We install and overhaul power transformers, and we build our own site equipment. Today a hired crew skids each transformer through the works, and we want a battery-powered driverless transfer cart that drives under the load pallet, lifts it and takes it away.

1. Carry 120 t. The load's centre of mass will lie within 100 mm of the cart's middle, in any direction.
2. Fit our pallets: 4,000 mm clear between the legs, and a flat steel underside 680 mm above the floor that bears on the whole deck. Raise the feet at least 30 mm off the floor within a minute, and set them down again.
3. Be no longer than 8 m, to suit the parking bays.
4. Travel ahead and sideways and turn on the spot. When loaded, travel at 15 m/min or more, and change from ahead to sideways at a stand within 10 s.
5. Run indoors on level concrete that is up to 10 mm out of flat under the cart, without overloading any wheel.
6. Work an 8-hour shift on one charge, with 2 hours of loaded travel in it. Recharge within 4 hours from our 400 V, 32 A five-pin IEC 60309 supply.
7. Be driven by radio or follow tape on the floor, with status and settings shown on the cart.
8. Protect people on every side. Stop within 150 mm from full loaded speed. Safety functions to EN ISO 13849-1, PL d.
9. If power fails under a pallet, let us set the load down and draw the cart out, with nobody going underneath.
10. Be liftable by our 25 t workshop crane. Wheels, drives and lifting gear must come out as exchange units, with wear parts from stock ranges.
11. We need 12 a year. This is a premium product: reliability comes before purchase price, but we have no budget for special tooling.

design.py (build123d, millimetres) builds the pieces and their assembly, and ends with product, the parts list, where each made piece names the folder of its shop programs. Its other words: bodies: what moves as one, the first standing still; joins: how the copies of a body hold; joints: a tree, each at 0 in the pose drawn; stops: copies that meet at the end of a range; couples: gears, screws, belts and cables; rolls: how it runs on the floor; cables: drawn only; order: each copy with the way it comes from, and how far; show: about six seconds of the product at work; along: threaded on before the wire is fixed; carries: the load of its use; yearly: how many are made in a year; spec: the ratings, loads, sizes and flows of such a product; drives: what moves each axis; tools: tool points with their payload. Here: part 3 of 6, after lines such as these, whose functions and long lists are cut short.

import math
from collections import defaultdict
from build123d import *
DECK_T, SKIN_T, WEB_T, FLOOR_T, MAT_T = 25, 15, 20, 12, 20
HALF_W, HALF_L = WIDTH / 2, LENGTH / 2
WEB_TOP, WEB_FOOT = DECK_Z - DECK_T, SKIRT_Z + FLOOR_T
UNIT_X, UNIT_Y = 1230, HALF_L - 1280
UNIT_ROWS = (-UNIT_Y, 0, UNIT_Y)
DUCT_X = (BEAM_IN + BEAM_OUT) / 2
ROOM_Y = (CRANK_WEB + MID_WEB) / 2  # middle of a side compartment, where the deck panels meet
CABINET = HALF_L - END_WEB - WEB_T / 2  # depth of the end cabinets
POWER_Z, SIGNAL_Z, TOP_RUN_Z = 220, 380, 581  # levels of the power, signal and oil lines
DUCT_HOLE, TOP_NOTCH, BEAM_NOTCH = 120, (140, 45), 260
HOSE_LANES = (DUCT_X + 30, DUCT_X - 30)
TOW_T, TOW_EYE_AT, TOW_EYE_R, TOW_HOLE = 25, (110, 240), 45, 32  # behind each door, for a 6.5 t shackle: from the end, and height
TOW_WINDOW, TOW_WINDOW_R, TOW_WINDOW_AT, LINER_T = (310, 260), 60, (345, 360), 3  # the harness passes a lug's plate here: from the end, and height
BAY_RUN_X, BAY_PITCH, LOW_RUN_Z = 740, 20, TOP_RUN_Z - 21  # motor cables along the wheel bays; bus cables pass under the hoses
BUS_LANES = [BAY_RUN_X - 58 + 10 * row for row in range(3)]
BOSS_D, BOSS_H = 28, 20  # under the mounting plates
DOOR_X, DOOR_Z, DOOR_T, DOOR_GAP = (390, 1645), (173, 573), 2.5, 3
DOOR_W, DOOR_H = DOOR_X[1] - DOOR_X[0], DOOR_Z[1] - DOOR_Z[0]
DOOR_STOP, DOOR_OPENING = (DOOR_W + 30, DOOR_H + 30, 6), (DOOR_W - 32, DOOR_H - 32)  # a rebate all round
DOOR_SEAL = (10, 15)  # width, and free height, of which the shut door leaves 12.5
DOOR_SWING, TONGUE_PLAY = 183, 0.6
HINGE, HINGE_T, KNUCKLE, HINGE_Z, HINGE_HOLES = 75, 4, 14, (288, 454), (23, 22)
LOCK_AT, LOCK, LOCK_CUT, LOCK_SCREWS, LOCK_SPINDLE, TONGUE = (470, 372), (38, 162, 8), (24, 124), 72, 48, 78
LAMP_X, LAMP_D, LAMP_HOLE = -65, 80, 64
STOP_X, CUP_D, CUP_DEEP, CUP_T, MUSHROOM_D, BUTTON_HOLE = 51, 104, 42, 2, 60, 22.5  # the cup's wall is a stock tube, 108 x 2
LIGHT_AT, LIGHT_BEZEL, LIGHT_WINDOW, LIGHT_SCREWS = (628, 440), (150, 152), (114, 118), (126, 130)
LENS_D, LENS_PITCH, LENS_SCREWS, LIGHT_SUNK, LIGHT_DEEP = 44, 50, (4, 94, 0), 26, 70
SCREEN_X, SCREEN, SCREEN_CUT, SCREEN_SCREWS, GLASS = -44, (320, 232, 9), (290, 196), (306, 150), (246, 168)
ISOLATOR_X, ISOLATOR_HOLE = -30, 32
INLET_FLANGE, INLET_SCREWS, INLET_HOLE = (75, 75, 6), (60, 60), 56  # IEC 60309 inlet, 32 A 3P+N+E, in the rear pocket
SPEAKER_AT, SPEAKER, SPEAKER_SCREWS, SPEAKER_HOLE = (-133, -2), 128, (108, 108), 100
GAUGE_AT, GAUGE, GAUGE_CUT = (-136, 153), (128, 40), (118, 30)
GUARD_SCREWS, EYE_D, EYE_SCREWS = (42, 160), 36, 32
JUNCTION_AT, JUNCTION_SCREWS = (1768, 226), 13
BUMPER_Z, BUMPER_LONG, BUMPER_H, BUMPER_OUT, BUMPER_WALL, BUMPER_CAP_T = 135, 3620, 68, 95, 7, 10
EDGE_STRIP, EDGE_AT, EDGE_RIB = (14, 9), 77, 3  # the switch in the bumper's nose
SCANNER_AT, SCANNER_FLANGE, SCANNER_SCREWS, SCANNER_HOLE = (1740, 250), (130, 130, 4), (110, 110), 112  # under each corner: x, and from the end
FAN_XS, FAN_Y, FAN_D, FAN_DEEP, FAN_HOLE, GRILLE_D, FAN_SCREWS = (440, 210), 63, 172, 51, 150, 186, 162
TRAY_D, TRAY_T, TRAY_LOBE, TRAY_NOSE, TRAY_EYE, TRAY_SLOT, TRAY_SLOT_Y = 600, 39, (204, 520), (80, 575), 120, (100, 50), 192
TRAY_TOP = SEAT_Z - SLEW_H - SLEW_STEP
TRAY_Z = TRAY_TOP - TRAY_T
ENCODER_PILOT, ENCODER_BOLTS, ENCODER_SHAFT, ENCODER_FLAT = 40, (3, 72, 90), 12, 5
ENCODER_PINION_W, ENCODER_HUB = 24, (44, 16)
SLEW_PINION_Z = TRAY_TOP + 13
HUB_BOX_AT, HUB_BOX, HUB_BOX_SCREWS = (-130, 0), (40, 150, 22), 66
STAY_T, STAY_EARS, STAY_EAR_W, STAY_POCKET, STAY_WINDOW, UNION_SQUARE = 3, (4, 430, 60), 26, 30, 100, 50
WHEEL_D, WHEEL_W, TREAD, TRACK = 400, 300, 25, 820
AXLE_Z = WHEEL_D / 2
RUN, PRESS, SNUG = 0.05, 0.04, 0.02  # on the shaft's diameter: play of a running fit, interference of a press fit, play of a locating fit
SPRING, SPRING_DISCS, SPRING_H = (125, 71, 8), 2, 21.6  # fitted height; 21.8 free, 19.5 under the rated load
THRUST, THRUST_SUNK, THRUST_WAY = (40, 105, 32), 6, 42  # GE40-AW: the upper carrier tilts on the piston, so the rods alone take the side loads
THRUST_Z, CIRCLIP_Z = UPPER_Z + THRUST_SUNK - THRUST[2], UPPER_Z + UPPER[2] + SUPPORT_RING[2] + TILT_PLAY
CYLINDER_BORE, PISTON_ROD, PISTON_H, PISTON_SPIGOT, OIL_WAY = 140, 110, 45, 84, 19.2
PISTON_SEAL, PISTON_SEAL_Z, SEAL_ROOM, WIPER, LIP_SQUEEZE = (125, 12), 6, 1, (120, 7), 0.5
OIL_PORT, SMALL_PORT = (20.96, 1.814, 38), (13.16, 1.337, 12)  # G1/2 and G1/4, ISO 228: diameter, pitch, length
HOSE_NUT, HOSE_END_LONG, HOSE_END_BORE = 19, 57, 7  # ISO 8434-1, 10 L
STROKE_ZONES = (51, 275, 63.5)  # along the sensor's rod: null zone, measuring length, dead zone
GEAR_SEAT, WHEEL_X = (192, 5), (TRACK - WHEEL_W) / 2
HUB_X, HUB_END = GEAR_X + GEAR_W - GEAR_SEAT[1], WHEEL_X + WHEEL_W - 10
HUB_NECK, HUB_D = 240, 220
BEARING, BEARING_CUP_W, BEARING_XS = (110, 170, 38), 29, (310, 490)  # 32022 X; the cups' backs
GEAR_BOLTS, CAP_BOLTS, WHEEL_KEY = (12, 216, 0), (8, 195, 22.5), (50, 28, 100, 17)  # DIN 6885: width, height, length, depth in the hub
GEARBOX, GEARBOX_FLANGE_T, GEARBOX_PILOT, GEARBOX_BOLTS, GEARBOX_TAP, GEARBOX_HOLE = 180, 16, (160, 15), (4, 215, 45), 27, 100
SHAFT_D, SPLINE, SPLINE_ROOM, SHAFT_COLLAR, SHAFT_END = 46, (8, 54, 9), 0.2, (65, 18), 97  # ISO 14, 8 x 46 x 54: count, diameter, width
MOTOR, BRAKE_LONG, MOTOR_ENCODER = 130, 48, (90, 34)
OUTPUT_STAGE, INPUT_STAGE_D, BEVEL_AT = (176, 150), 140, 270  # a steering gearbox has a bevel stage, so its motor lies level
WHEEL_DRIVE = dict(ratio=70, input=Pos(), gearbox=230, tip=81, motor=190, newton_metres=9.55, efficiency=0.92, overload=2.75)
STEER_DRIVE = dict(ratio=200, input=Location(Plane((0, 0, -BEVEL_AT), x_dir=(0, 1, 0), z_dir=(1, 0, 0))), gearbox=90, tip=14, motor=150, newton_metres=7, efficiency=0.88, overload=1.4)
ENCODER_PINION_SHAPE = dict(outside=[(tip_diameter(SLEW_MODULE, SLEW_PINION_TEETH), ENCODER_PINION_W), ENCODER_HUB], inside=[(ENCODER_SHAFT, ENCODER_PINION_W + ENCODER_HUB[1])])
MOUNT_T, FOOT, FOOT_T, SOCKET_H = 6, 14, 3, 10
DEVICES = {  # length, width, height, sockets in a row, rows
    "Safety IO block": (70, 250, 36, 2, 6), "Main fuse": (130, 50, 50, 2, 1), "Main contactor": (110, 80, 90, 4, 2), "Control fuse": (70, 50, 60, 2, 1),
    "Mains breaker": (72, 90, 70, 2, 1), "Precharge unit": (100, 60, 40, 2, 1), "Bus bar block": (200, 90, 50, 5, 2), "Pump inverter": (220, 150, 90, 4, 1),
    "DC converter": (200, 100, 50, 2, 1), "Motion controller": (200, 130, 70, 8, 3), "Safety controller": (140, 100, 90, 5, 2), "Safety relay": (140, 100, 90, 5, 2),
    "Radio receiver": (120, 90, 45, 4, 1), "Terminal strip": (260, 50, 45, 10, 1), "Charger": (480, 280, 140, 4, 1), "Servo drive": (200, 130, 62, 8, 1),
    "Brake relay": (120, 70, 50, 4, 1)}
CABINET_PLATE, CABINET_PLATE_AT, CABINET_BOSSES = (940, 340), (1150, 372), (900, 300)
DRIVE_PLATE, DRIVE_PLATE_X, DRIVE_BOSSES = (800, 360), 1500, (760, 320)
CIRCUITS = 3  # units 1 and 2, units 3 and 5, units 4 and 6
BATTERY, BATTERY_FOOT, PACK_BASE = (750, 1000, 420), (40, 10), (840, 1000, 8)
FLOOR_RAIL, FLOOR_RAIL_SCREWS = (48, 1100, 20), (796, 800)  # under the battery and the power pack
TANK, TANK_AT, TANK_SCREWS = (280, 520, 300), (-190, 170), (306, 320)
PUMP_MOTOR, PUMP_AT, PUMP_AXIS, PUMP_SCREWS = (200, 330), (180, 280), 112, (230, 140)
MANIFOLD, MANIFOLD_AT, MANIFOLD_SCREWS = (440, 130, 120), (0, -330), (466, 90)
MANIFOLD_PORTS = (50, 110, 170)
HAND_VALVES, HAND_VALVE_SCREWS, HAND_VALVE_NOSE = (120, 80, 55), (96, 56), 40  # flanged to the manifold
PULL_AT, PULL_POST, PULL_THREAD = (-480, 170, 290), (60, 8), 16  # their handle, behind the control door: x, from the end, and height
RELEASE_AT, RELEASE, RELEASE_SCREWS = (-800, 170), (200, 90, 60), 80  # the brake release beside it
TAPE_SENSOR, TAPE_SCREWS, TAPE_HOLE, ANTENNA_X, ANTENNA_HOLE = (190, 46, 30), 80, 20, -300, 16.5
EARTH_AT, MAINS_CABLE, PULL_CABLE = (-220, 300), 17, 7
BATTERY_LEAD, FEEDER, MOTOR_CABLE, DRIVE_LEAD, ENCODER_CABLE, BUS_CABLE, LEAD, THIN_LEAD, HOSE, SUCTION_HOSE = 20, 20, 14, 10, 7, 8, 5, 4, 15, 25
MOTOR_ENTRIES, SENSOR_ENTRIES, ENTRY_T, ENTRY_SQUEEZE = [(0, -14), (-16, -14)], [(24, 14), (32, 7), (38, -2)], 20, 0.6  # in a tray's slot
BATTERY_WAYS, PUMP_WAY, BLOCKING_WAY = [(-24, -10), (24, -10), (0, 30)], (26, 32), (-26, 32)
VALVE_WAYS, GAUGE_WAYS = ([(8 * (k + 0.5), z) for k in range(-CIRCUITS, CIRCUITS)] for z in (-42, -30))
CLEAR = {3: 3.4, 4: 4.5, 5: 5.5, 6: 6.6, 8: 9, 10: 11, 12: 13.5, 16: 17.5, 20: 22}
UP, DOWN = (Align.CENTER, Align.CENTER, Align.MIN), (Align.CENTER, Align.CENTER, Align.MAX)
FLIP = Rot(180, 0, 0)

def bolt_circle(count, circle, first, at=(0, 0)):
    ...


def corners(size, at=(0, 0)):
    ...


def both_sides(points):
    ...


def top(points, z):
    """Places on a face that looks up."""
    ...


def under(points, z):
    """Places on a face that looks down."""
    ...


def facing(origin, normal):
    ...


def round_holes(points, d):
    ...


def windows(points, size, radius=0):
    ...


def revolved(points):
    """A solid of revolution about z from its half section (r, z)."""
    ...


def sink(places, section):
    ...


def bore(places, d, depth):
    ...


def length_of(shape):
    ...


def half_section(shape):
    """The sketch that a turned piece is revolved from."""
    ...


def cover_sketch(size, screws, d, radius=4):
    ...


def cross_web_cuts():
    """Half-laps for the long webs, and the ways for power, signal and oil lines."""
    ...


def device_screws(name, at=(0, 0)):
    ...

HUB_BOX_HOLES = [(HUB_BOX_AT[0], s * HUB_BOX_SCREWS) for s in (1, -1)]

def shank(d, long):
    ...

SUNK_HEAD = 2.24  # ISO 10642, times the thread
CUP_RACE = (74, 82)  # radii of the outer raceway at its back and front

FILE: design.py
def make_bearing_cone():
    """With its rollers and cage as one ring."""
    inner, wide = BEARING[0] / 2, BEARING[2]
    race = lambda z: (CUP_RACE[0] + (CUP_RACE[1] - CUP_RACE[0]) * z / BEARING_CUP_W - 0.04, z)
    with BuildPart() as cone:
        add(revolved([(inner, 0), (inner + 8, 0), (inner + 8, 5), race(2), race(28), (inner + 16, 32), (inner + 16, wide), (inner + 2, wide), (inner, wide - 2)]))
    return cone.part


THRUST_BALL, THRUST_CENTRE, THRUST_CUP = 98, -11, (59, 22)  # the sphere and its centre's height; the housing washer's bore and height


def make_thrust_shaft_washer():
    with BuildPart() as washer:
        add(revolved([(THRUST[0] / 2, 0), (33.5, 0), (33.5, 4), (43.5, 8), (43.5, 27), (THRUST[0] / 2, 27)]))
        with Locations((0, 0, THRUST_CENTRE)):
            Sphere(THRUST_BALL / 2, mode=Mode.INTERSECT)
    return washer.part


def make_thrust_housing_washer():
    with BuildPart() as washer:
        with Locations((0, 0, THRUST[2])):
            Cylinder(THRUST[1] / 2, THRUST_CUP[1], align=DOWN)
        bore([Pos(0, 0, THRUST[2])], *THRUST_CUP)
        with Locations((0, 0, THRUST_CENTRE)):
            Sphere(THRUST_BALL / 2 + SNUG, mode=Mode.SUBTRACT)
    return washer.part


def make_lip_seal(shaft, housing, wide):
    """The air side lies on z = 0."""
    r, out = shaft / 2, housing / 2
    with BuildPart() as seal:
        add(revolved([(r + 3, 0), (out - 0.6, 0), (out, 1.5), (out, wide - 1.5), (out - 0.6, wide), (out - 3.5, wide), (out - 3.5, 4), (r + 5, 4), (r + 5, wide - 1), (r + 3, wide - 1), (r - LIP_SQUEEZE, 0.72 * wide), (r + 3, 4)]))
    return seal.part


def make_piston_seal():
    r, out, high = PISTON_SEAL[0] / 2, CYLINDER_BORE / 2, PISTON_SEAL[1]
    with BuildPart() as seal:
        add(revolved([(r - LIP_SQUEEZE, 0), (r + 2, 0), (r + 3, 6), (out - 3, 6), (out - 2, 0), (out + LIP_SQUEEZE, 0), (out, 4), (out - 0.3, high), (r, high), (r, 4)]))
    return seal.part


def make_wiper(rod, housing, high):
    r, out = rod / 2, housing / 2
    with BuildPart() as wiper:
        add(revolved([(r + 1.5, 0), (out, 0), (out, high), (r + 3, high), (r + 0.6, high + 3), (r - LIP_SQUEEZE / 2, high + 3), (r + 1.5, 4)]))
    return wiper.part


def make_spring_stack():
    """Two discs in series, with their outer edges on carrier and tray."""
    outer, inner, t = SPRING[0] / 2, SPRING[1] / 2, SPRING[2]
    high = SPRING_H / SPRING_DISCS
    with BuildPart() as stack:
        for k in range(SPRING_DISCS):
            low, up = k * high, (k + 1) * high
            a, b, land = (inner, outer, 1) if k % 2 else (outer, inner, -1)
            add(revolved([(a, low), (a + land, low), (b, up - t), (b, up), (b - land, up), (a, low + t)]))
    return stack.part


def make_wheel_centre():
    with BuildPart() as centre:
        revolve(half_section(dict(outside=[(WHEEL_D - 2 * TREAD, WHEEL_W)], inside=[(HUB_D, HUB_END - WHEEL_X), (270, WHEEL_X + WHEEL_W - HUB_END)])), Axis.Z)
        Box(WHEEL_KEY[0], HUB_D / 2 + WHEEL_KEY[1] - WHEEL_KEY[3] + 0.4, WHEEL_W, align=(Align.CENTER, Align.MIN, Align.MIN), mode=Mode.SUBTRACT)
    return centre.part


def make_wheel_tread():
    with BuildPart() as tread:
        Cylinder(WHEEL_D / 2, WHEEL_W, align=UP)
        fillet(tread.edges().filter_by(GeomType.CIRCLE), 10)
        Cylinder(WHEEL_D / 2 - TREAD, WHEEL_W, align=UP, mode=Mode.SUBTRACT)
    return tread.part


# A gearbox's flange lies on z = 0 and its shaft points to +z. A motor lies along -z of its own frame, with its plugs to +y.
def motor_section():
    with BuildSketch() as section:
        Rectangle(MOTOR, MOTOR)
        Circle(MOTOR / 2 + 8, mode=Mode.INTERSECT)
    return section.sketch


PLANET_ROOM, MOTOR_SHAFT = (144, 45, 135), 24  # diameter, and its ends behind the flange


def gearbox_body(long):
    """The flange and the planetary stages."""
    (room, front, back), neck, pilot = PLANET_ROOM, SHAFT_COLLAR[0] / 2 + RUN, GEARBOX_PILOT[1]
    with BuildPart() as case:
        with BuildSketch():
            Rectangle(GEARBOX, GEARBOX)
            Circle(120, mode=Mode.INTERSECT)
            round_holes(bolt_circle(*GEARBOX_BOLTS), CLEAR[12])
        extrude(amount=-GEARBOX_FLANGE_T)
        Cylinder(OUTPUT_STAGE[0] / 2, OUTPUT_STAGE[1], align=DOWN)
        Cylinder(INPUT_STAGE_D / 2, long, align=DOWN)
        Cylinder((GEARBOX_PILOT[0] - RUN) / 2, pilot - 1, align=UP)
        sink([Pos(0, 0, pilot)], [(neck, 0), (neck, -pilot - front), (room / 2, -pilot - front), (room / 2, -pilot - back)])
    return case.part


def make_wheel_gearbox_case():
    long = WHEEL_DRIVE["gearbox"]
    with BuildPart() as case:
        add(gearbox_body(long))
        extrude(Plane.XY.offset(-long) * motor_section(), 24)
        bore([Pos()], MOTOR_SHAFT + 0.1, long)
    return case.part


def make_steering_gearbox_case():
    face, box = STEER_DRIVE["input"] * Pos(0, 0, -STEER_DRIVE["gearbox"]), INPUT_STAGE_D + 4
    with BuildPart() as case:
        add(gearbox_body(BEVEL_AT))
        with BuildSketch(Plane.XY.offset(-BEVEL_AT)):
            RectangleRounded(box, box, 16)
        extrude(amount=box / 2, both=True)
        extrude(face * motor_section(), 24)
        bore([Pos()], MOTOR_SHAFT + 2.1, BEVEL_AT + MOTOR_SHAFT)
        bore([face * FLIP], MOTOR_SHAFT + 0.1, STEER_DRIVE["gearbox"])
    return case.part


def planet_carrier():
    """With its splined shaft."""
    (room, front, back), (collar, high), (count, d, wide) = PLANET_ROOM, SHAFT_COLLAR, SPLINE
    with BuildPart() as shaft:
        with BuildSketch():
            with PolarLocations(SHAFT_D / 2, count):
                Rectangle(d - SHAFT_D + 2, wide - RUN)
            Circle((SHAFT_D - RUN) / 2)
        extrude(amount=SHAFT_END)
        add(revolved([(0, 0), (d / 2, 0), (d / 2, SHAFT_END - 5), (d / 2 - 5, SHAFT_END), (0, SHAFT_END)]), mode=Mode.INTERSECT)
        add(revolved([(0, high), (collar / 2, high), (collar / 2, -front - 0.2), (room / 2 - 2, -front - 0.2), (room / 2 - 2, 0.2 - back), (0, 0.2 - back)]))
    return shaft.part


def make_wheel_gearbox_output():
    with BuildPart() as shaft:
        add(planet_carrier())
        bore([Pos(0, 0, 1 - WHEEL_DRIVE["tip"])], MOTOR_SHAFT + 2, PLANET_ROOM[2])
    return shaft.part


def make_steering_gearbox_output():
    """The stages from the bevel gear to the output turn as one piece"""
    with BuildPart() as shaft:
        add(planet_carrier())
        Cylinder(MOTOR_SHAFT / 2 + 1, BEVEL_AT + MOTOR_SHAFT / 2, align=DOWN)
    return shaft.part


PLUG_Y = MOTOR / 2 + 16


def plug_places(drive):
    """The plug for power and brake looks along +z, the encoder's along +y."""
    back = drive["gearbox"] + drive["motor"]
    return (0, PLUG_Y, 60 - back), (0, MOTOR_ENCODER[0] / 2 + 22, -back - BRAKE_LONG - MOTOR_ENCODER[1] / 2)


def make_motor_stator(drive):
    front, long = drive["gearbox"], drive["motor"]
    x, y, z = plug_places(drive)[0]
    with BuildPart() as stator:
        extrude(Plane.XY.offset(-front) * motor_section(), -long)
        sink([Pos(0, 0, -front)], [(12.05, 0), (12.05, -22), (36, -22), (36, 22 - long), (12.05, 22 - long), (12.05, -long)])
        with Locations((x, y - 4, z - 36)):
            Box(28, 32, 30)
        with Locations((x, y, z)):
            Cylinder(11.5, 30, align=DOWN)
    return stator.part


def make_motor_rotor(drive):
    """With the sun shaft in front, and the brake's and encoder's journal behind."""
    front, back = drive["gearbox"], drive["gearbox"] + drive["motor"]
    with BuildPart() as rotor:
        add(revolved([(0, -drive["tip"]), (12, -drive["tip"]), (12, -front - 22.2), (35.5, -front - 22.2), (35.5, 22.2 - back), (12, 22.2 - back), (12, -back - BRAKE_LONG), (0, -back - BRAKE_LONG)]))
    return rotor.part


def make_motor_brake():
    with BuildPart() as brake:
        extrude(motor_section(), -BRAKE_LONG)
        chamfer(brake.edges().group_by(Axis.Z)[0], 4)
        bore([Pos(0, 0, 0)], 24.1, BRAKE_LONG)
    return brake.part


def make_motor_encoder():
    d, long = MOTOR_ENCODER
    x, y, _ = plug_places(WHEEL_DRIVE)[1]
    with BuildPart() as encoder:
        Cylinder(d / 2, long, align=DOWN)
        fillet(encoder.edges().group_by(Axis.Z)[0], 5)
        bore([Pos(0, 0, 0)], 26, 4)
        with Locations((x, d / 2, -long / 2)):
            Box(22, 10, 22)
        with Locations(facing((x, y, -long / 2), (0, 1, 0))):
            Cylinder(8, 20, align=DOWN)
    return encoder.part


# ================================================================ bought: sensors of a wheel unit
ENCODER_LONG, ENCODER_FLANGE_T, ENCODER_PLUG = 52, 8, (-44, 0, -36)


def make_angle_encoder():
    with BuildPart() as encoder:
        add(revolved([(0, -ENCODER_LONG), (29, -ENCODER_LONG), (29, -ENCODER_FLANGE_T), (42, -ENCODER_FLANGE_T), (42, 0), (ENCODER_PILOT / 2 - RUN, 0), (ENCODER_PILOT / 2 - RUN, TRAY_T), (0, TRAY_T)]))
        sink([Pos(0, 0, TRAY_T)], [(8.05, 0), (8.05, -TRAY_T - 10), (14, -TRAY_T - 10), (14, -TRAY_T - 20)])
        bore(top(bolt_circle(*ENCODER_BOLTS), 0), CLEAR[5], ENCODER_FLANGE_T)
        with Locations(facing(ENCODER_PLUG, (-1, 0, 0))):
            Cylinder(7, 18, align=DOWN)
    return encoder.part


def make_angle_encoder_shaft():
    shoulder = SLEW_PINION_Z - TRAY_Z
    end = shoulder + length_of(ENCODER_PINION_SHAPE)
    with BuildPart() as shaft:
        add(revolved([(0, -19.8), (13.5, -19.8), (13.5, -10.2), (8, -10.2), (8, shoulder), (ENCODER_SHAFT / 2 - 0.01, shoulder), (ENCODER_SHAFT / 2 - 0.01, end), (0, end)]))
        with Locations((ENCODER_FLAT, 0, end)):
            Box(4, ENCODER_SHAFT, ENCODER_HUB[1], align=(Align.MIN, Align.CENTER, Align.MAX), mode=Mode.SUBTRACT)
    return shaft.part


PROXIMITY_TIP, PROXIMITY_TAIL = TRAY_T + 2.5, 22


def make_proximity_sensor():
    with BuildPart() as sensor:
        add(revolved([(0, -PROXIMITY_TAIL), (6, -PROXIMITY_TAIL), (6, -12), (9, -12), (9, PROXIMITY_TIP), (0, PROXIMITY_TIP)]))
        with BuildSketch():
            RegularPolygon(12, 6, major_radius=False)
        extrude(amount=-4)
    return sensor.part


STROKE_HEAD, STROKE_HEAD_D, STROKE_PLUG_Z = 30, 34, 20


def make_stroke_sensor():
    reach = sum(STROKE_ZONES)
    with BuildPart() as sensor:
        add(revolved([(0, -reach), (5, -reach), (5, -25), (9, -25), (9, 0), (STROKE_HEAD_D / 2, 0), (STROKE_HEAD_D / 2, STROKE_HEAD - 2), (15, STROKE_HEAD), (0, STROKE_HEAD)]))
        with BuildSketch():
            RegularPolygon(18, 6, major_radius=False)
        extrude(amount=12)
    return sensor.part


HUB_BOX_PORTS = [(HUB_BOX[0] / 2 + 6, y, HUB_BOX[2] / 2) for y in (-44, -22, 0, 22, 44)]


def make_sensor_hub():
    with BuildPart() as hub:
        Box(*HUB_BOX, align=UP)
        fillet(hub.edges().filter_by(Axis.Z), 6)
        with Locations(*[facing(port, (1, 0, 0)) for port in HUB_BOX_PORTS]):
            Cylinder(7, 6, align=DOWN)
        bore(top([(0, y) for _, y in HUB_BOX_HOLES], HUB_BOX[2]), CLEAR[5], HUB_BOX[2])
    return hub.part


UNION_Z = THRUST_Z + PISTON_SPIGOT  # the piston's top
UNION_LEVEL = TOP_RUN_Z - 3  # clear of the lid when the disc springs are flat
UNION_HIGH = UNION_LEVEL - UNION_Z
UNION_PORT = Location(Plane((-UNION_SQUARE / 2, 0, UNION_HIGH), x_dir=(0, 1, 0), z_dir=(-1, 0, 0)))
BURST_VALVE, BURST_VALVE_SUNK = (6, OIL_PORT[0], 18), 17


def make_union_stem():
    with BuildPart() as stem:
        add(revolved([(4, -14), (OIL_PORT[0] / 2, -14), (OIL_PORT[0] / 2, 0), (14, 0), (14, UNION_HIGH - 42), (19, UNION_HIGH - 42), (19, UNION_HIGH - 34), (14, UNION_HIGH - 34), (14, UNION_HIGH - 10), (4, UNION_HIGH - 10)]))
        with BuildSketch(Plane.XY.offset(TRAY_TOP - UNION_Z + 5)):
            RegularPolygon(16, 6, major_radius=False)
            Circle(14, mode=Mode.SUBTRACT)
        extrude(amount=14)
    return stem.part


def make_union_housing():
    with BuildPart() as housing:
        z = UNION_HIGH
        with BuildSketch(Plane.XY.offset(z - 50)):
            RectangleRounded(UNION_SQUARE, UNION_SQUARE, 3)
        extrude(amount=61)
        add(revolved([(14.05, z - 50), (0, z - 50), (0, z + 4), (4, z + 4), (4, z - 9.5), (14.05, z - 9.5), (14.05, z - 33.9), (19.1, z - 33.9), (19.1, z - 42.1), (14.05, z - 42.1)]), mode=Mode.SUBTRACT)
        bore([UNION_PORT], SMALL_PORT[0], SMALL_PORT[2] + 2)
        bore([UNION_PORT], HOSE_END_BORE, UNION_SQUARE / 2)
    return housing.part


def make_hose_end():
    """z = 0 is the port's face. The adapter, the swivel nut and the crimped ferrule are one piece"""
    with BuildPart() as fitting:
        add(revolved([*shank(*SMALL_PORT[::2]), (7, 0), (7, 29), (9.5, 29), (9.5, HOSE_END_LONG), (0, HOSE_END_LONG)]))
        for z, high in ((0, 8), (10, 16)):
            with BuildSketch(Plane.XY.offset(z)):
                RegularPolygon(HOSE_NUT / 2, 6, major_radius=False)
            extrude(amount=high)
        bore([Pos(0, 0, HOSE_END_LONG)], HOSE_END_BORE, HOSE_END_LONG + SMALL_PORT[2])
    return fitting.part


# ================================================================ bought: fittings of the doors and ends
def hinge_leaf(side, knuckles):
    with BuildPart() as leaf:
        with BuildSketch():
            with Locations((side * (HINGE + KNUCKLE + 1) / 4, 0)):
                RectangleRounded((HINGE - KNUCKLE - 1) / 2, HINGE, 2)
        extrude(amount=HINGE_T)
        for y, long in knuckles:
            with Locations((0, y, KNUCKLE / 2)):
                Cylinder(KNUCKLE / 2 - 0.2, long, rotation=(90, 0, 0))
            with Locations((side * KNUCKLE / 2, y, 0)):
                Box(KNUCKLE * 0.7, long, HINGE_T, align=UP)
        sink(top([(side * HINGE_HOLES[0], s * HINGE_HOLES[1]) for s in (1, -1)], HINGE_T), [(SUNK_HEAD * 3, 0), (CLEAR[6] / 2, CLEAR[6] / 2 - SUNK_HEAD * 3), (CLEAR[6] / 2, -HINGE_T)])
    return leaf.part


def make_hinge_fixed_leaf():
    with BuildPart() as leaf:
        add(hinge_leaf(1, [(s * HINGE * 3 / 8, HINGE / 4) for s in (1, -1)]))
        with Locations((0, 0, KNUCKLE / 2)):
            Cylinder(3, HINGE, rotation=(90, 0, 0))
    return leaf.part


def make_hinge_moving_leaf():
    with BuildPart() as leaf:
        add(hinge_leaf(-1, [(0, HINGE / 2 - 0.3)]))
        with Locations((0, 0, KNUCKLE / 2)):
            Cylinder(3.05, HINGE, rotation=(90, 0, 0), mode=Mode.SUBTRACT)
    return leaf.part


TONGUE_DEEP, KEYHOLE = SKIN_T + DOOR_STOP[2] + TONGUE_PLAY, Pos(0, -LOCK_SPINDLE - 14, LOCK[2] + 3)


def make_lock_housing():
    with BuildPart() as housing:
        with BuildSketch():
            RectangleRounded(*LOCK[:2], 9)
        extrude(amount=LOCK[2])
        chamfer(housing.edges().group_by(Axis.Z)[-1], 2)
        with BuildSketch():
            RectangleRounded(LOCK_CUT[0] - 0.6, LOCK_CUT[1] - 0.6, 6)
        extrude(amount=0.2 - TONGUE_DEEP)
        bore([Pos(0, LOCK_SPINDLE, LOCK[2])], 12.1, 40)
        bore(under([(0, s * LOCK_SCREWS) for s in (1, -1)], 0), 4, 7)
        with Locations(KEYHOLE):
            Cylinder(9, 3, align=DOWN)
            Box(2, 9, 2, align=DOWN, mode=Mode.SUBTRACT)
    return housing.part


def make_lock_handle():
    with BuildPart() as handle:
        with BuildSketch(Plane.XY.offset(LOCK[2] + 0.2)):
            with Locations((0, -37)):
                SlotOverall(116, 22, rotation=90)
        extrude(amount=8)
        fillet(handle.edges().group_by(Axis.Z)[-1], 3)
        with Locations((0, 0, LOCK[2] + 1)):
            Cylinder(6, LOCK[2] + 1 + TONGUE_DEEP, align=DOWN)
    return handle.part


def make_lock_tongue():
    with BuildPart() as tongue:
        with BuildSketch(Plane.XY.offset(-TONGUE_DEEP)):
            with Locations((6 - TONGUE / 2, 0)):
                RectangleRounded(TONGUE + 12, 22, 6)
        extrude(amount=-4)
    return tongue.part


KEY_BOW, KEY_BLADE, KEY_RING = 24, (9, 30, 2), (26, 1.6)


def make_door_key():
    """Stands in the keyhole at z = 0. Its ring and the spare key that hangs on it are one piece with it"""
    (wide, long, t), (ring, wire), out = KEY_BLADE, KEY_RING, KEY_BOW - 4
    with BuildPart() as key:
        with BuildSketch(Plane.YZ):
            with Locations((0, KEY_BOW / 2 + 3)):
                Circle(KEY_BOW / 2)
            with Locations((0, -2)):
                Rectangle(wide, wide, align=(Align.CENTER, Align.MIN))
            with Locations((-ring - 7, out)):
                Circle(KEY_BOW / 2)
                RectangleRounded(long + KEY_BOW / 2, wide, 3, align=(Align.MAX, Align.CENTER))
        extrude(amount=t / 2, both=True)
        with Locations((0, -ring / 2, out)):
            Torus(ring / 2, wire / 2)
    return key.part


def make_door_seal():
    """z = 0 is its adhesive face."""
    (wide, high), outside = DOOR_SEAL, (DOOR_W - 4 * DOOR_T, DOOR_H - 4 * DOOR_T)
    with BuildPart() as seal:
        with BuildSketch():
            RectangleRounded(*outside, wide + 5)
            windows([(0, 0)], [size - 2 * wide for size in outside], 5)
        extrude(amount=-high)
        fillet(seal.edges().group_by(Axis.Z)[0], 0.4 * wide)
    return seal.part


def dome(d, low, high, rim, foot):
    """The sketch of a round lens or button: upright from low to rim, then arched to high; foot closes it below."""
    with BuildSketch(Plane.XZ) as section:
        with BuildLine():
            Polyline((0, high), *foot, (d / 2, low), (d / 2, rim))
            TangentArc((0, high), (d / 2, rim), tangent=(1, 0))
        make_face()
    return section.sketch


LAMP_DEEP = 40


def make_status_lamp():
    r = LAMP_HOLE / 2 - 0.5
    with BuildPart() as lamp:
        revolve(dome(LAMP_D - 10, 5, 16, 7, [(0, -LAMP_DEEP), (r, -LAMP_DEEP), (r, 0), (LAMP_D / 2, 0), (LAMP_D / 2, 5)]), Axis.Z)
    return lamp.part


def make_stop_button():
    with BuildPart() as button:
        revolve(dome(MUSHROOM_D, 22, 40, 33, [(0, -13), (11, -13), (11, 0), (15, 0), (15, 11), (11, 11), (11, 18), (17, 18)]), Axis.Z)
    return button.part


def make_push_button():
    with BuildPart() as button:
        revolve(dome(22, 9, 12, 10.5, [(0, -13), (11, -13), (11, 0), (14.8, 0), (14.8, 7), (13, 9)]), Axis.Z)
    return button.part


def make_key_switch():
    with BuildPart() as switch:
        add(revolved([(0, -13), (11, -13), (11, 0), (24, 0), (24, 4), (19, 6), (18, 16), (0, 16)]))
        with Locations((0, 0, 16)):
            Box(8, 34, 12, rotation=(0, 0, 30), align=UP)
    return switch.part


CONTACT_DEEP = 46


def make_contact_block():
    """Screws on to a 22 mm button behind the panel, whose back is z = 0."""
    with BuildPart() as block:
        Cylinder(14.5, 14, align=DOWN)
        with Locations((0, 0, -14)):
            Box(30, 38, CONTACT_DEEP - 14, align=DOWN)
        bore([Pos(0, 0, 0)], 22, 13)
    return block.part


def make_headlight():
    """z = 0 is its flange, behind the door."""
    with BuildPart() as light:
        with BuildSketch():
            RectangleRounded(LIGHT_BEZEL[0] - 4, LIGHT_BEZEL[1] - 4, 8)
            round_holes(corners(LIGHT_SCREWS), 6)
        extrude(amount=-10)
        with BuildSketch():
            RectangleRounded(LIGHT_WINDOW[0] + 5, LIGHT_WINDOW[1] + 5, 8)
        extrude(amount=-LIGHT_DEEP)
        with BuildSketch():
            RectangleRounded(*LIGHT_WINDOW, 6)
        extrude(amount=-LIGHT_SUNK, mode=Mode.SUBTRACT)
        with Locations(*[(x, 0, -LIGHT_DEEP) for x in (-48, -32, -16, 16, 32, 48)]):
            Box(8, 2 * LIGHT_WINDOW[1], 24, mode=Mode.SUBTRACT)
        bore(top(bolt_circle(*LENS_SCREWS), -LIGHT_SUNK), 4, 10)
    return light.part


def make_headlight_lens():
    with BuildPart() as lens:
        revolve(dome(LENS_D, 0, 17, 4, [(0, 0)]), Axis.Z)
    return lens.part


SCREEN_DEEP = 44


def make_touchscreen():
    with BuildPart() as case:
        with BuildSketch():
            RectangleRounded(*SCREEN[:2], 6)
        extrude(amount=SCREEN[2])
        Box(SCREEN_CUT[0] - 2, SCREEN_CUT[1] - 2, SCREEN_DEEP, align=DOWN)
        bore(under(corners(SCREEN_SCREWS), 0), 4, 8)
    return case.part


SCREEN_FRONT, GLASS_ROOM = (SCREEN[0] - 36, SCREEN[1] - 30, 1.5), 1.5


def make_touchscreen_front():
    with BuildPart() as front:
        with BuildSketch():
            RectangleRounded(*SCREEN_FRONT[:2], 3)
            windows([(0, -4)], [size + 2 * GLASS_ROOM for size in GLASS])
        extrude(amount=SCREEN_FRONT[2])
    return front.part


def make_touchscreen_glass():
    with BuildPart() as glass:
        Box(*GLASS, 1, align=UP)
    return glass.part


SPEAKER_DEEP = 48


def make_speaker():
    with BuildPart() as speaker:
        extrude(cover_sketch((SPEAKER, SPEAKER), corners(SPEAKER_SCREWS), 4), 3)
        add(revolved([(0, 0), (SPEAKER_HOLE / 2 - 1, 0), (SPEAKER_HOLE / 2 - 1, -12), (28, -30), (28, -SPEAKER_DEEP), (0, -SPEAKER_DEEP)]))
        bore(top([(0, 0), *(p for k in range(1, 5) for p in bolt_circle(6 * k, 22 * k, 0))], 3), 6, 5)
    return speaker.part


GAUGE_DEEP = 36


def make_battery_gauge():
    with BuildPart() as gauge:
        Box(*GAUGE, 3, align=UP)
        Box(GAUGE_CUT[0] - 0.6, GAUGE_CUT[1] - 0.6, GAUGE_DEEP, align=DOWN)
        with Locations((0, 0, 3)):
            Box(GAUGE[0] - 30, GAUGE[1] - 14, 0.8, align=DOWN, mode=Mode.SUBTRACT)
    return gauge.part


def make_gauge_clamp():
    with BuildPart() as clamp:
        with BuildSketch():
            Rectangle(GAUGE_CUT[0] + 8, GAUGE_CUT[1] + 6)
            windows([(0, 0)], [v - 0.6 for v in GAUGE_CUT])
        extrude(amount=-12)
    return clamp.part


ISOLATOR_DEEP, ISOLATOR_STUDS, ISOLATOR_THREAD = 70, 35, ISOLATOR_HOLE - 2


def make_isolator():
    """z = 0 is its shoulder, behind the pocket's floor."""
    with BuildPart() as switch:
        Box(110, 70, ISOLATOR_DEEP - 16, align=DOWN)
        fillet(switch.edges().filter_by(Axis.Z), 12)
        Cylinder(ISOLATOR_THREAD / 2, 22, align=UP)
        with Locations(*both_sides([(ISOLATOR_STUDS, 0)])):
            Cylinder(12, ISOLATOR_DEEP, align=DOWN)
    return switch.part


def make_isolator_key():
    with BuildPart() as key:
        Cylinder(9, 24, align=UP)
        with BuildSketch(Plane.XZ):
            with Locations((8, 32)):
                RectangleRounded(62, 24, 10)
        extrude(amount=7, both=True)
    return key.part


INLET_SHROUD, INLET_PINS, INLET_DEEP = (63.4, 55.3, 46), (5, 30.3, -90), 44  # IEC 60309-2; the first pin is the earth, at six o'clock with the key


def make_charging_socket():
    (outside, inside, long), t = INLET_SHROUD, INLET_FLANGE[2]
    earth, *live = top(bolt_circle(*INLET_PINS), t)
    with BuildPart() as socket:
        extrude(cover_sketch(INLET_FLANGE, corners(INLET_SCREWS), 4), t)
        Cylinder(INLET_HOLE / 2 - 1, INLET_DEEP, align=DOWN)
        with BuildSketch(Plane.XY.offset(t)):
            Circle(outside / 2)
            with Locations((0, -outside / 2)):
                Circle(3)
            Circle(inside / 2, mode=Mode.SUBTRACT)
        extrude(amount=long)
        with Locations(earth):
            Cylinder(4, long - 1, align=UP)
        with Locations(*live):
            Cylinder(3, long - 2, align=UP)
    return socket.part


def make_panel_nut(thread, across, high):
    with BuildPart() as nut:
        with BuildSketch():
            RegularPolygon(across / 2, 6, major_radius=False)
            Circle(thread / 2, mode=Mode.SUBTRACT)
        extrude(amount=high)
    return nut.part


LASER = (76, 84, 48)


def make_corner_laser():
    """z = 0 is its face, inside the guard."""
    with BuildPart() as laser:
        Box(*LASER, align=DOWN)
        fillet(laser.edges().filter_by(Axis.X), 4)
        revolve(dome(EYE_D, 0, 10, 6, [(0, 0)]), Axis.Z)
        bore(top(both_sides([(EYE_SCREWS, 0)]), 0), 4, 10)
    return laser.part


SCANNER_DEEP, SCANNER_OUT = 70, 30


def make_floor_scanner():
    """z = 0 is its flange, under the cabinet's floor; its window looks out below the skirt."""
    with BuildPart() as scanner:
        extrude(cover_sketch(SCANNER_FLANGE, corners(SCANNER_SCREWS), 6), SCANNER_FLANGE[2])
        Cylinder(SCANNER_HOLE / 2 - 1, SCANNER_DEEP, align=DOWN)
        Cone(45, 40, SCANNER_OUT, align=UP)
    return scanner.part


JUNCTION, JUNCTION_GLAND = (42, 26, 18), 16


def make_edge_junction():
    with BuildPart() as box:
        Box(*JUNCTION, align=UP)
        fillet(box.edges().filter_by(Axis.Z), 4)
        with Locations(facing((0, -JUNCTION[1] / 2, JUNCTION[2] / 2), (0, -1, 0))):
            Cone(8, 5, JUNCTION_GLAND, align=UP)
        bore(top(both_sides([(JUNCTION_SCREWS, 0)]), JUNCTION[2]), CLEAR[5], JUNCTION[2])
    return box.part


def make_edge_strip():
    with BuildPart() as strip:
        Box(BUMPER_LONG, *EDGE_STRIP, align=UP)
        fillet(strip.edges().filter_by(Axis.X).group_by(Axis.Z)[-1], 4)
    return strip.part


def make_fan():
    with BuildPart() as fan:
        with BuildSketch():
            Circle(FAN_D / 2)
            Circle(FAN_HOLE / 2, mode=Mode.SUBTRACT)
            round_holes([(0, s * FAN_SCREWS / 2) for s in (1, -1)], 4)
        extrude(amount=-FAN_DEEP)
        with Locations((0, 0, -4)):
            Cylinder(32, FAN_DEEP - 4, align=DOWN)
        with Locations((0, 0, -FAN_DEEP)):
            Box(FAN_HOLE + 4, 9, 5, align=UP)
            Box(9, FAN_HOLE + 4, 5, align=UP)
        with Locations(*[Rot(0, 0, 72 * k) * Pos(48, 0, -24) * Rot(40, 0, 0) for k in range(5)]):
            Box(44, 40, 2)
    return fan.part


def make_fan_grille():
    with BuildPart() as grille:
        with BuildSketch():
            Circle(GRILLE_D / 2)
            for r in range(FAN_HOLE // 2, 20, -9):
                Circle(r, mode=Mode.SUBTRACT)
                Circle(r - 4)
            for angle in (45, -45):
                Rectangle(FAN_HOLE + 8, 6, rotation=angle)
            round_holes([(0, s * FAN_SCREWS / 2) for s in (1, -1)], CLEAR[4])
        extrude(amount=4)
    return grille.part


def make_tape_sensor():
    with BuildPart() as sensor:
        Box(*TAPE_SENSOR, align=UP)
        fillet(sensor.edges().filter_by(Axis.Z), 5)
        bore(top(both_sides([(TAPE_SCREWS, 0)]), TAPE_SENSOR[2]), CLEAR[6], TAPE_SENSOR[2])
    return sensor.part


ANTENNA_STUD = 22


def make_antenna():
    with BuildPart() as antenna:
        revolve(dome(80, 0, 24, 12, [(0, -ANTENNA_STUD), (8, -ANTENNA_STUD), (8, 0)]), Axis.Z)
    return antenna.part


# ================================================================ bought: electrics and hydraulics
def sockets(name):
    """The mouths of a device's keyed sockets, row by row."""
    long, wide, high, across, rows = DEVICES[name]
    return [((i + 0.5) * long / across - long / 2, (j + 0.5) * wide / rows - wide / 2, high + SOCKET_H) for j in range(rows) for i in range(across)]


def make_device(name):
    long, wide, high, across, rows = DEVICES[name]
    plug = min(long / across, wide / rows, 40) - 8
    with BuildPart() as device:
        extrude(cover_sketch((long + 2 * FOOT, wide), device_screws(name), 6), FOOT_T)
        Box(long, wide, high, align=UP)
        if name in ("Servo drive", "Pump inverter", "DC converter", "Charger"):
            with Locations(*[(x, s * wide / 2, high) for x in range(15 - long // 2, long // 2 - 10, 12) for s in (1, -1)]):
                Box(6, wide / 2, high / 2, align=DOWN, mode=Mode.SUBTRACT)
        with Locations(*sockets(name)):
            Box(plug, plug, SOCKET_H, align=DOWN)
    return device.part


BATTERY_SHELF, BATTERY_PITCH, BATTERY_RISER = (400, 200, 110), 90, 555  # a recess in the top at each end; its sockets; where their leads rise beside the pack
BATTERY_SOCKET_Y, BATTERY_SOCKET_Z = BATTERY[1] / 2 - BATTERY_SHELF[1] + 20, BATTERY[2] - BATTERY_SHELF[2] / 2

BATTERY_POLES = [(k * BATTERY_PITCH, -BATTERY_SOCKET_Y, BATTERY_SOCKET_Z) for k in (-1, 1, 0)]
CHARGE_PORTS = {side: [(side * k * BATTERY_PITCH, BATTERY_SOCKET_Y, BATTERY_SOCKET_Z) for k in (0.5, 1.5)] for side in (1, -1)}  # power and signal
BATTERY_EYES = corners((BATTERY[0] - 60, BATTERY[1] - 60))  # M12


def notch_entry(x, holes):
    """Fills a web's notch at x and grips what passes it: (place, diameter)."""
    with BuildPart() as entry:
        with BuildSketch():
            add(cross_web_cuts())
            with Locations((x, WEB_TOP)):
                Rectangle(*TOP_NOTCH, align=(Align.CENTER, Align.MAX), mode=Mode.INTERSECT)
            for at, d in holes:
                round_holes([at], d)
        extrude(amount=WEB_T)
    return entry.part


def make_web_entry():
    motors = [((BAY_RUN_X + (k - 1.5) * BAY_PITCH, TOP_RUN_Z), d) for k, d in enumerate((MOTOR_CABLE, ENCODER_CABLE) * 2)]
    return notch_entry(BAY_RUN_X, motors + [((x, LOW_RUN_Z), BUS_CABLE) for x in BUS_LANES])


def make_hose_entry():
    return notch_entry(DUCT_X, [((x, TOP_RUN_Z), HOSE) for x in HOSE_LANES])


def round_entry(*holes):
    """Fills a round hole in a web; z = 0 is the underside of its flange. holes: (places, diameter)."""
    with BuildPart() as entry:
        Cylinder(DUCT_HOLE / 2 + 6, 3, align=UP)
        Cylinder((DUCT_HOLE + ENTRY_SQUEEZE) / 2, WEB_T + 3, align=DOWN)
        for points, d in holes:
            bore(top(points, 3), d, WEB_T + 6)
    return entry.part


def make_duct_bush():
    return round_entry(([(0, 0)], DUCT_HOLE - 7))


def make_window_liner():
    """Lines the harness window of a tow lug."""
    with BuildPart() as liner:
        with BuildSketch():
            RectangleRounded(*TOW_WINDOW, TOW_WINDOW_R)
            windows([(0, 0)], [v - 2 * LINER_T for v in TOW_WINDOW], TOW_WINDOW_R - LINER_T)
        extrude(amount=TOW_T)
    return liner.part


def make_bulkhead_entry():
    """With the pull entry, it shuts the power pack's well off from the electrical cabinet."""
    return round_entry((BATTERY_WAYS[:2], BATTERY_LEAD), (BATTERY_WAYS[2:], BUS_CABLE), ([PUMP_WAY], FEEDER), ([BLOCKING_WAY, *VALVE_WAYS], LEAD), (GAUGE_WAYS, THIN_LEAD))


def make_pull_entry():
    return round_entry(([(0, 0)], PULL_CABLE))


def make_tray_entry():
    with BuildPart() as entry:
        with BuildSketch():
            SlotOverall(*[size + ENTRY_SQUEEZE for size in TRAY_SLOT])
            for at, d in zip(MOTOR_ENTRIES, (MOTOR_CABLE, ENCODER_CABLE)):
                round_holes([at], d)
            round_holes(SENSOR_ENTRIES, LEAD)
        extrude(amount=ENTRY_T)
    return entry.part


def make_battery():
    wide, long, high = BATTERY
    with BuildPart() as pack:
        Box(wide, long, high - 20, align=UP)
        with Locations((0, 0, high)):
            Box(wide + 12, long + 12, 20, align=DOWN)
        fillet(pack.edges().filter_by(Axis.Z), 12)
        extrude(cover_sketch((wide + 2 * BATTERY_FOOT[0], long - 60), corners(FLOOR_RAIL_SCREWS), 12), BATTERY_FOOT[1])
        with BuildSketch(Plane.XY.offset(high)):
            with Locations((0, long / 2), (0, -long / 2)):
                RectangleRounded(BATTERY_SHELF[0], 2 * BATTERY_SHELF[1], 12)
        extrude(amount=-BATTERY_SHELF[2], mode=Mode.SUBTRACT)
        with Locations(*[facing(p, (0, p[1], 0)) for p in BATTERY_POLES + CHARGE_PORTS[1] + CHARGE_PORTS[-1]]):
            Cylinder(16, 20, align=DOWN)
        bore(top(BATTERY_EYES, high), 12, 22)
        with Locations(*[(0, y, high) for y in range(-225, 226, 150)]):
            Box(wide - 120, 60, 5, align=DOWN, mode=Mode.SUBTRACT)
    return pack.part


PACK_FOOT_T = 8
TANK_SUCTION, FILTER_AT, FILTER_H, FILTER_PORT = (TANK[0] / 2 + 20, -200, PUMP_AXIS), (0, -150), 70, (0, -70, 36)


def make_oil_tank():
    with BuildPart() as tank:
        Box(*TANK, align=UP)
        fillet(tank.edges().filter_by(Axis.Z), 20)
        extrude(cover_sketch((TANK_SCREWS[0] + 24, TANK[1] - 40), corners(TANK_SCREWS), 8), PACK_FOOT_T)
        with Locations((0, 160, TANK[2])):
            Cylinder(36, 44, align=UP)
        with Locations(facing(TANK_SUCTION, (1, 0, 0))):
            Cylinder(18, 20, align=DOWN)
    return tank.part


def make_return_filter():
    with BuildPart() as head:
        add(revolved([(0, 0), (58, 0), (58, 12), (46, 12), (46, FILTER_H - 10), (38, FILTER_H), (0, FILTER_H)]))
        with Locations(facing(FILTER_PORT, (0, -1, 0))):
            Cylinder(15, 30, align=DOWN)
    return head.part


PUMP_PLUG_Z, PUMP_BOLTS, PUMP_FLANGE_T = PUMP_AXIS + PUMP_MOTOR[0] / 2 + 40, (4, 156, 45), 14
PUMP_FACE = Location(Plane((0, -PUMP_MOTOR[1] / 2, PUMP_AXIS), x_dir=(1, 0, 0), z_dir=(0, -1, 0)))
PUMP_TAPS = [PUMP_FACE * place for place in top(bolt_circle(*PUMP_BOLTS), 0)]


def make_pump_motor():
    d, long = PUMP_MOTOR
    with BuildPart() as motor:
        with BuildSketch(Plane.XZ):
            with Locations((0, PUMP_AXIS)):
                Circle(d / 2 - 12)
                with PolarLocations(d / 2 - 12, 24):
                    Rectangle(24, 5)
        extrude(amount=long / 2, both=True)
        extrude(cover_sketch((PUMP_SCREWS[0] + 30, PUMP_SCREWS[1] + 40), corners(PUMP_SCREWS), 8), PACK_FOOT_T)
        Box(d / 2, PUMP_SCREWS[1], PUMP_AXIS - 60, align=UP)
        with Locations((0, 0, PUMP_PLUG_Z)):
            Box(90, 90, 60, align=DOWN)
        bore(PUMP_TAPS, 8, 20)
    return motor.part


PUMP_LONG, PUMP_WIDE, PUMP_PORTS = 190, 86, 145


def make_gear_pump():
    """With its bell housing, on the motor's face at z = 0."""
    with BuildPart() as pump:
        add(revolved([(0, 0), (88, 0), (88, PUMP_FLANGE_T), (68, PUMP_FLANGE_T), (56, 100), (0, 100)]))
        bore(top(bolt_circle(*PUMP_BOLTS), PUMP_FLANGE_T), CLEAR[8], PUMP_FLANGE_T)
        with BuildSketch(Plane.XY.offset(100)):
            RectangleRounded(PUMP_WIDE, 104, 24)
        extrude(amount=PUMP_LONG - 100)
    return pump.part


VALVE_THREAD, VALVE_LONG, PRESSURE_SENSOR_LONG = (20, 1.5, 28), 62, 54  # M20 x 1.5: diameter, pitch, length
VALVE_SEATS = [facing((x, -MANIFOLD[1] / 2, MANIFOLD[2] / 2), (0, -1, 0)) for x in (-180, -134, -88, 88, 134, 180)]
RELIEF_SEATS = [facing((110 * (k - 1), MANIFOLD[1] / 2, MANIFOLD[2] / 2), (0, 1, 0)) for k in range(CIRCUITS)]
HOSE_SEATS, GAUGE_SEATS = (top([(s * x, y) for x in reversed(MANIFOLD_PORTS) for s in (1, -1)], MANIFOLD[2]) for y in (30, -30))  # unit by unit
BLOCKING_SEAT = Pos(0, 0, MANIFOLD[2])
HAND_VALVES_SEAT = Location(Plane((0, -MANIFOLD[1] / 2, MANIFOLD[2] - HAND_VALVES[1] / 2), x_dir=(1, 0, 0), z_dir=(0, -1, 0)))
HAND_VALVE_TAPS = [HAND_VALVES_SEAT * place for place in top(corners(HAND_VALVE_SCREWS), 0)]


def make_manifold():
    with BuildPart() as block:
        Box(*MANIFOLD, align=UP)
        extrude(cover_sketch((MANIFOLD_SCREWS[0] + 24, MANIFOLD[1]), corners(MANIFOLD_SCREWS), 8), PACK_FOOT_T)
        bore([*VALVE_SEATS, *RELIEF_SEATS, BLOCKING_SEAT], VALVE_THREAD[0], VALVE_THREAD[2] + 4)
        bore(HOSE_SEATS + GAUGE_SEATS, SMALL_PORT[0], SMALL_PORT[2] + 4)
        bore(HAND_VALVE_TAPS, 8, 20)
    return block.part


def make_hand_valves():
    """Sets the load down without power, level and at 1.1 mm/s: one pull opens all three circuits, each through its own flow regulator. Let go, they shut."""
    high = HAND_VALVES[2]
    with BuildPart() as block:
        extrude(cover_sketch(HAND_VALVES, corners(HAND_VALVE_SCREWS), 8), high)
        add(revolved([(0, high), (26, high), (26, high + 22), (8, high + 26), (8, high + HAND_VALVE_NOSE), (0, high + HAND_VALVE_NOSE)]))
    return block.part


PULL_BARREL, PULL_COLLAR, PULL_TEE_Z = 30, 8, 50


def make_pull_handle():
    """z = 0 is the face of the post. The tee and its rod are one piece with the threaded barrel that they slide in"""
    with BuildPart() as handle:
        with Locations((0, 0, PULL_TEE_Z)):
            Cylinder(10, 80, rotation=(0, 90, 0))
        fillet(handle.edges().filter_by(GeomType.CIRCLE), 4)
        add(revolved([*shank(PULL_THREAD, PULL_BARREL), (12, 0), (12, PULL_COLLAR), (4, PULL_COLLAR), (4, PULL_TEE_Z), (0, PULL_TEE_Z)]))
    return handle.part


RELEASE_SOCKETS = [(36 * k, 20, RELEASE[2] + SOCKET_H) for k in range(-2, 3)]


def make_brake_release():
    """On top, toward the door: the inlet for an outside 24 V battery, the key switch, and the socket of the hold-to-run pendant."""
    with BuildPart() as box:
        Box(*RELEASE, align=UP)
        fillet(box.edges().filter_by(Axis.Z), 6)
        with Locations(*RELEASE_SOCKETS):
            Cylinder(9, SOCKET_H, align=DOWN)
        with BuildSketch(Plane.XY.offset(RELEASE[2])):
            with Locations((-60, -20)):
                RectangleRounded(44, 24, 3)
            with Locations((0, -20), (60, -20)):
                Circle(14)
        extrude(amount=14)
        with Locations((-60, -20, RELEASE[2] + 14)):
            Box(37, 16, 12, align=DOWN, mode=Mode.SUBTRACT)
        with Locations((0, -20, RELEASE[2] + 14)):
            Box(22, 3, 12, align=UP)
        bore([Pos(60, -20, RELEASE[2] + 14)], 18, 12)
        bore(under(both_sides([(RELEASE_SCREWS, 0)]), 0), 8, 22)
    return box.part


def make_relief_valve():
    with BuildPart() as valve:
        add(revolved([*shank(*VALVE_THREAD[::2]), (11, 0), (11, 42), (7, 42), (7, 56), (0, 56)]))
        with BuildSketch():
            RegularPolygon(12, 6, major_radius=False)
        extrude(amount=12)
    return valve.part


def make_seat_valve():
    with BuildPart() as valve:
        add(revolved([*shank(*VALVE_THREAD[::2]), (13, 0), (13, 8), (19, 8), (19, VALVE_LONG - 8), (8, VALVE_LONG - 8), (8, VALVE_LONG), (0, VALVE_LONG)]))
    return valve.part


def make_pressure_sensor():
    with BuildPart() as sensor:
        add(revolved([*shank(*SMALL_PORT[::2]), (11, 0), (11, 40), (6, 44), (6, PRESSURE_SENSOR_LONG), (0, PRESSURE_SENSOR_LONG)]))
    return sensor.part


# ================================================================ where each copy goes, what it moves with, and when it is fitted
PLACES, BODIES = defaultdict(list), defaultdict(list, frame=[])
ORDER, JOINS, JOINTS, COUPLES, STOPS, DRIVES, WHEELS, CABLES = [], [], [], [], [], [], [], []
X, Y, Z, BACK = (1, 0, 0), (0, 1, 0), (0, 0, 1), (0, 0, -1)
TURN = Rot(0, 0, 180)
FRONT = Location(Plane((0, -HALF_L, 0), x_dir=X, z_dir=(0, -1, 0)))
RIGHT = Location(Plane((HALF_W, 0, 0), x_dir=Y, z_dir=X))
ENDS, SIDES = (FRONT, TURN * FRONT), (RIGHT, TURN * RIGHT)
OUTBOARD = Location(Plane((0, 0, AXLE_Z), x_dir=Y, z_dir=X))
FORWARD = Location(Plane((0, 0, AXLE_Z), x_dir=X, z_dir=Y))


def spot(place, point=(0, 0, 0)):
    return [round(v, 3) for v in (place * Pos(*point)).position]


def way(place, direction=Z):
    return [round(v, 4) + 0 for v in (place * Pos(*direction)).position - place.position]


def spread(base, points, z=0):
    return [base * Pos(x, y, z) for x, y in points]


def turned_over(t):
    """Lays a flat piece of thickness t on its other face, so that its x is mirrored."""
    return Pos(0, 0, t) * Rot(0, 180, 0)


def new_copy(piece, place, body):
    PLACES[piece].append(place)
    BODIES[body].append(name := f"{piece}-{len(PLACES[piece])}")
    return name


def fit_together(steps, parts, source, travel):
    """One step of assembly: parts are (piece, place, body), source is the way they come from."""
    names = [new_copy(*part) for part in parts]
    steps.append({"put": names, "from": source, "travel": travel})
    return names


def fit(steps, piece, places, body="frame", source=Z, travel=60):
    """Copies of one piece, which come from the given side of the piece's own axes."""
    return fit_together(steps, [(piece, place, body) for place in places], way(places[0], source), travel)


def fit_one(steps, piece, place, body="frame", source=Z, travel=60):
    return fit(steps, piece, [place], body, source, travel)[0]


def fit_along(steps, piece, place, body, path):
    """A copy that is threaded in by several moves, listed from its place outward."""
    steps.append({"put": [new_copy(piece, place, body)], "path": path})


def screws(steps, size, places, body="frame", reach=12):
    # Class 12.9 in the wheel units; all that have no locking nut are set with medium threadlocker.
    return fit(steps, size, places, body, Z, int(size.rpartition("x")[2]) + reach)


def nuts(steps, size, places, body="frame"):
    """Behind thin sheet; places look outward, as the screws' do."""
    fit(steps, "Locking nut " + size, [place * FLIP for place in places], body, travel=16)


def fit_group(steps, name, inner, source, travel):
    ORDER.append({"group": name, "steps": inner})
    steps.append({"put": ["@" + name], "from": source, "travel": travel})


def join(kind, one, *others):
    JOINS.extend([one, other, kind] for other in others)


def hinge(name, on, place, axis=Z, **more):
    JOINTS.append({"name": name, "type": "hinge", "on": on, "moves": name, "at": spot(place), "axis": way(place, axis), **more})


def eased(d, points):
    """Marks (point, direction) along a line whose corners are rounded to four diameters."""
    points = [Vector(*p) for p in points]
    legs = [b - a for a, b in zip(points, points[1:])]
    need = [0, *(4 * d * math.tan(math.radians(a.get_angle(b)) / 2) for a, b in zip(legs, legs[1:])), 0]
    share = [min(1, (leg.length - 1) / max(need[k] + need[k + 1], 1)) for k, leg in enumerate(legs)]
    marks = [(points[0], legs[0])]
    for k in range(1, len(legs)):
        reach = need[k] * min(share[k - 1], share[k])
        if reach > 0.5:
            marks += [(points[k] - legs[k - 1].normalized() * reach, legs[k - 1]), (points[k] + legs[k].normalized() * reach, legs[k])]
    return [*marks, (points[-1], legs[-1])]


def curved_cable(d, finish, *runs):
    """runs: (body, marks). Between two runs the cable hangs free."""
    CABLES.append({"d": d, "finish": finish, "through": [[body, [round(v, 1) for v in p], [round(v, 3) for v in Vector(*heading).normalized()]] for body, marks in runs for p, heading in marks]})


def cable(d, finish, *runs):
    """runs: (body, corners)."""
    curved_cable(d, finish, *((body, eased(d, points)) for body, points in runs))


def marks_at(place, *marks):
    return [(spot(place, p), way(place, heading)) for p, heading in marks]


def through(place, *points):
    return [spot(place, p) for p in points]


# ---------------------------------------------------------------- the welded body
UNITS = [Pos(s * UNIT_X, row) * Rot(0, 0, 90 - 90 * s) for row in UNIT_ROWS for s in (1, -1)]  # each has the box beam at its -x
CABINETS = [(end, side) for end in ENDS for side in (1, -1)]
ROOMS = [(sx, sy) for sy in (-1, 1) for sx in (1, -1)]
CABINET_PLATES = [end * Pos(side * CABINET_PLATE_AT[0], CABINET_PLATE_AT[1], BOSS_H - CABINET) * Rot(0, 0, 90 - 90 * side) for end, side in CABINETS]
DRIVE_PLATES = [Pos(sx * DRIVE_PLATE_X, sy * ROOM_Y, WEB_FOOT + BOSS_H) * Rot(0, 0, -90 * sx) for sx, sy in ROOMS]
BATTERY_PLACE, PACK = (Pos(0, y, WEB_FOOT + FLOOR_RAIL[2]) for y in (0, -UNIT_Y))
EARTH_STUD = ENDS[1] * Pos(*EARTH_AT, BOSS_H - CABINET)
PULL_PLACE = FRONT * Pos(PULL_AT[0], PULL_AT[2], -PULL_AT[1])
STOP_PINS, CROSS_WEBS, OUTER_WEBS, TOW_LUGS = [], [], [], []
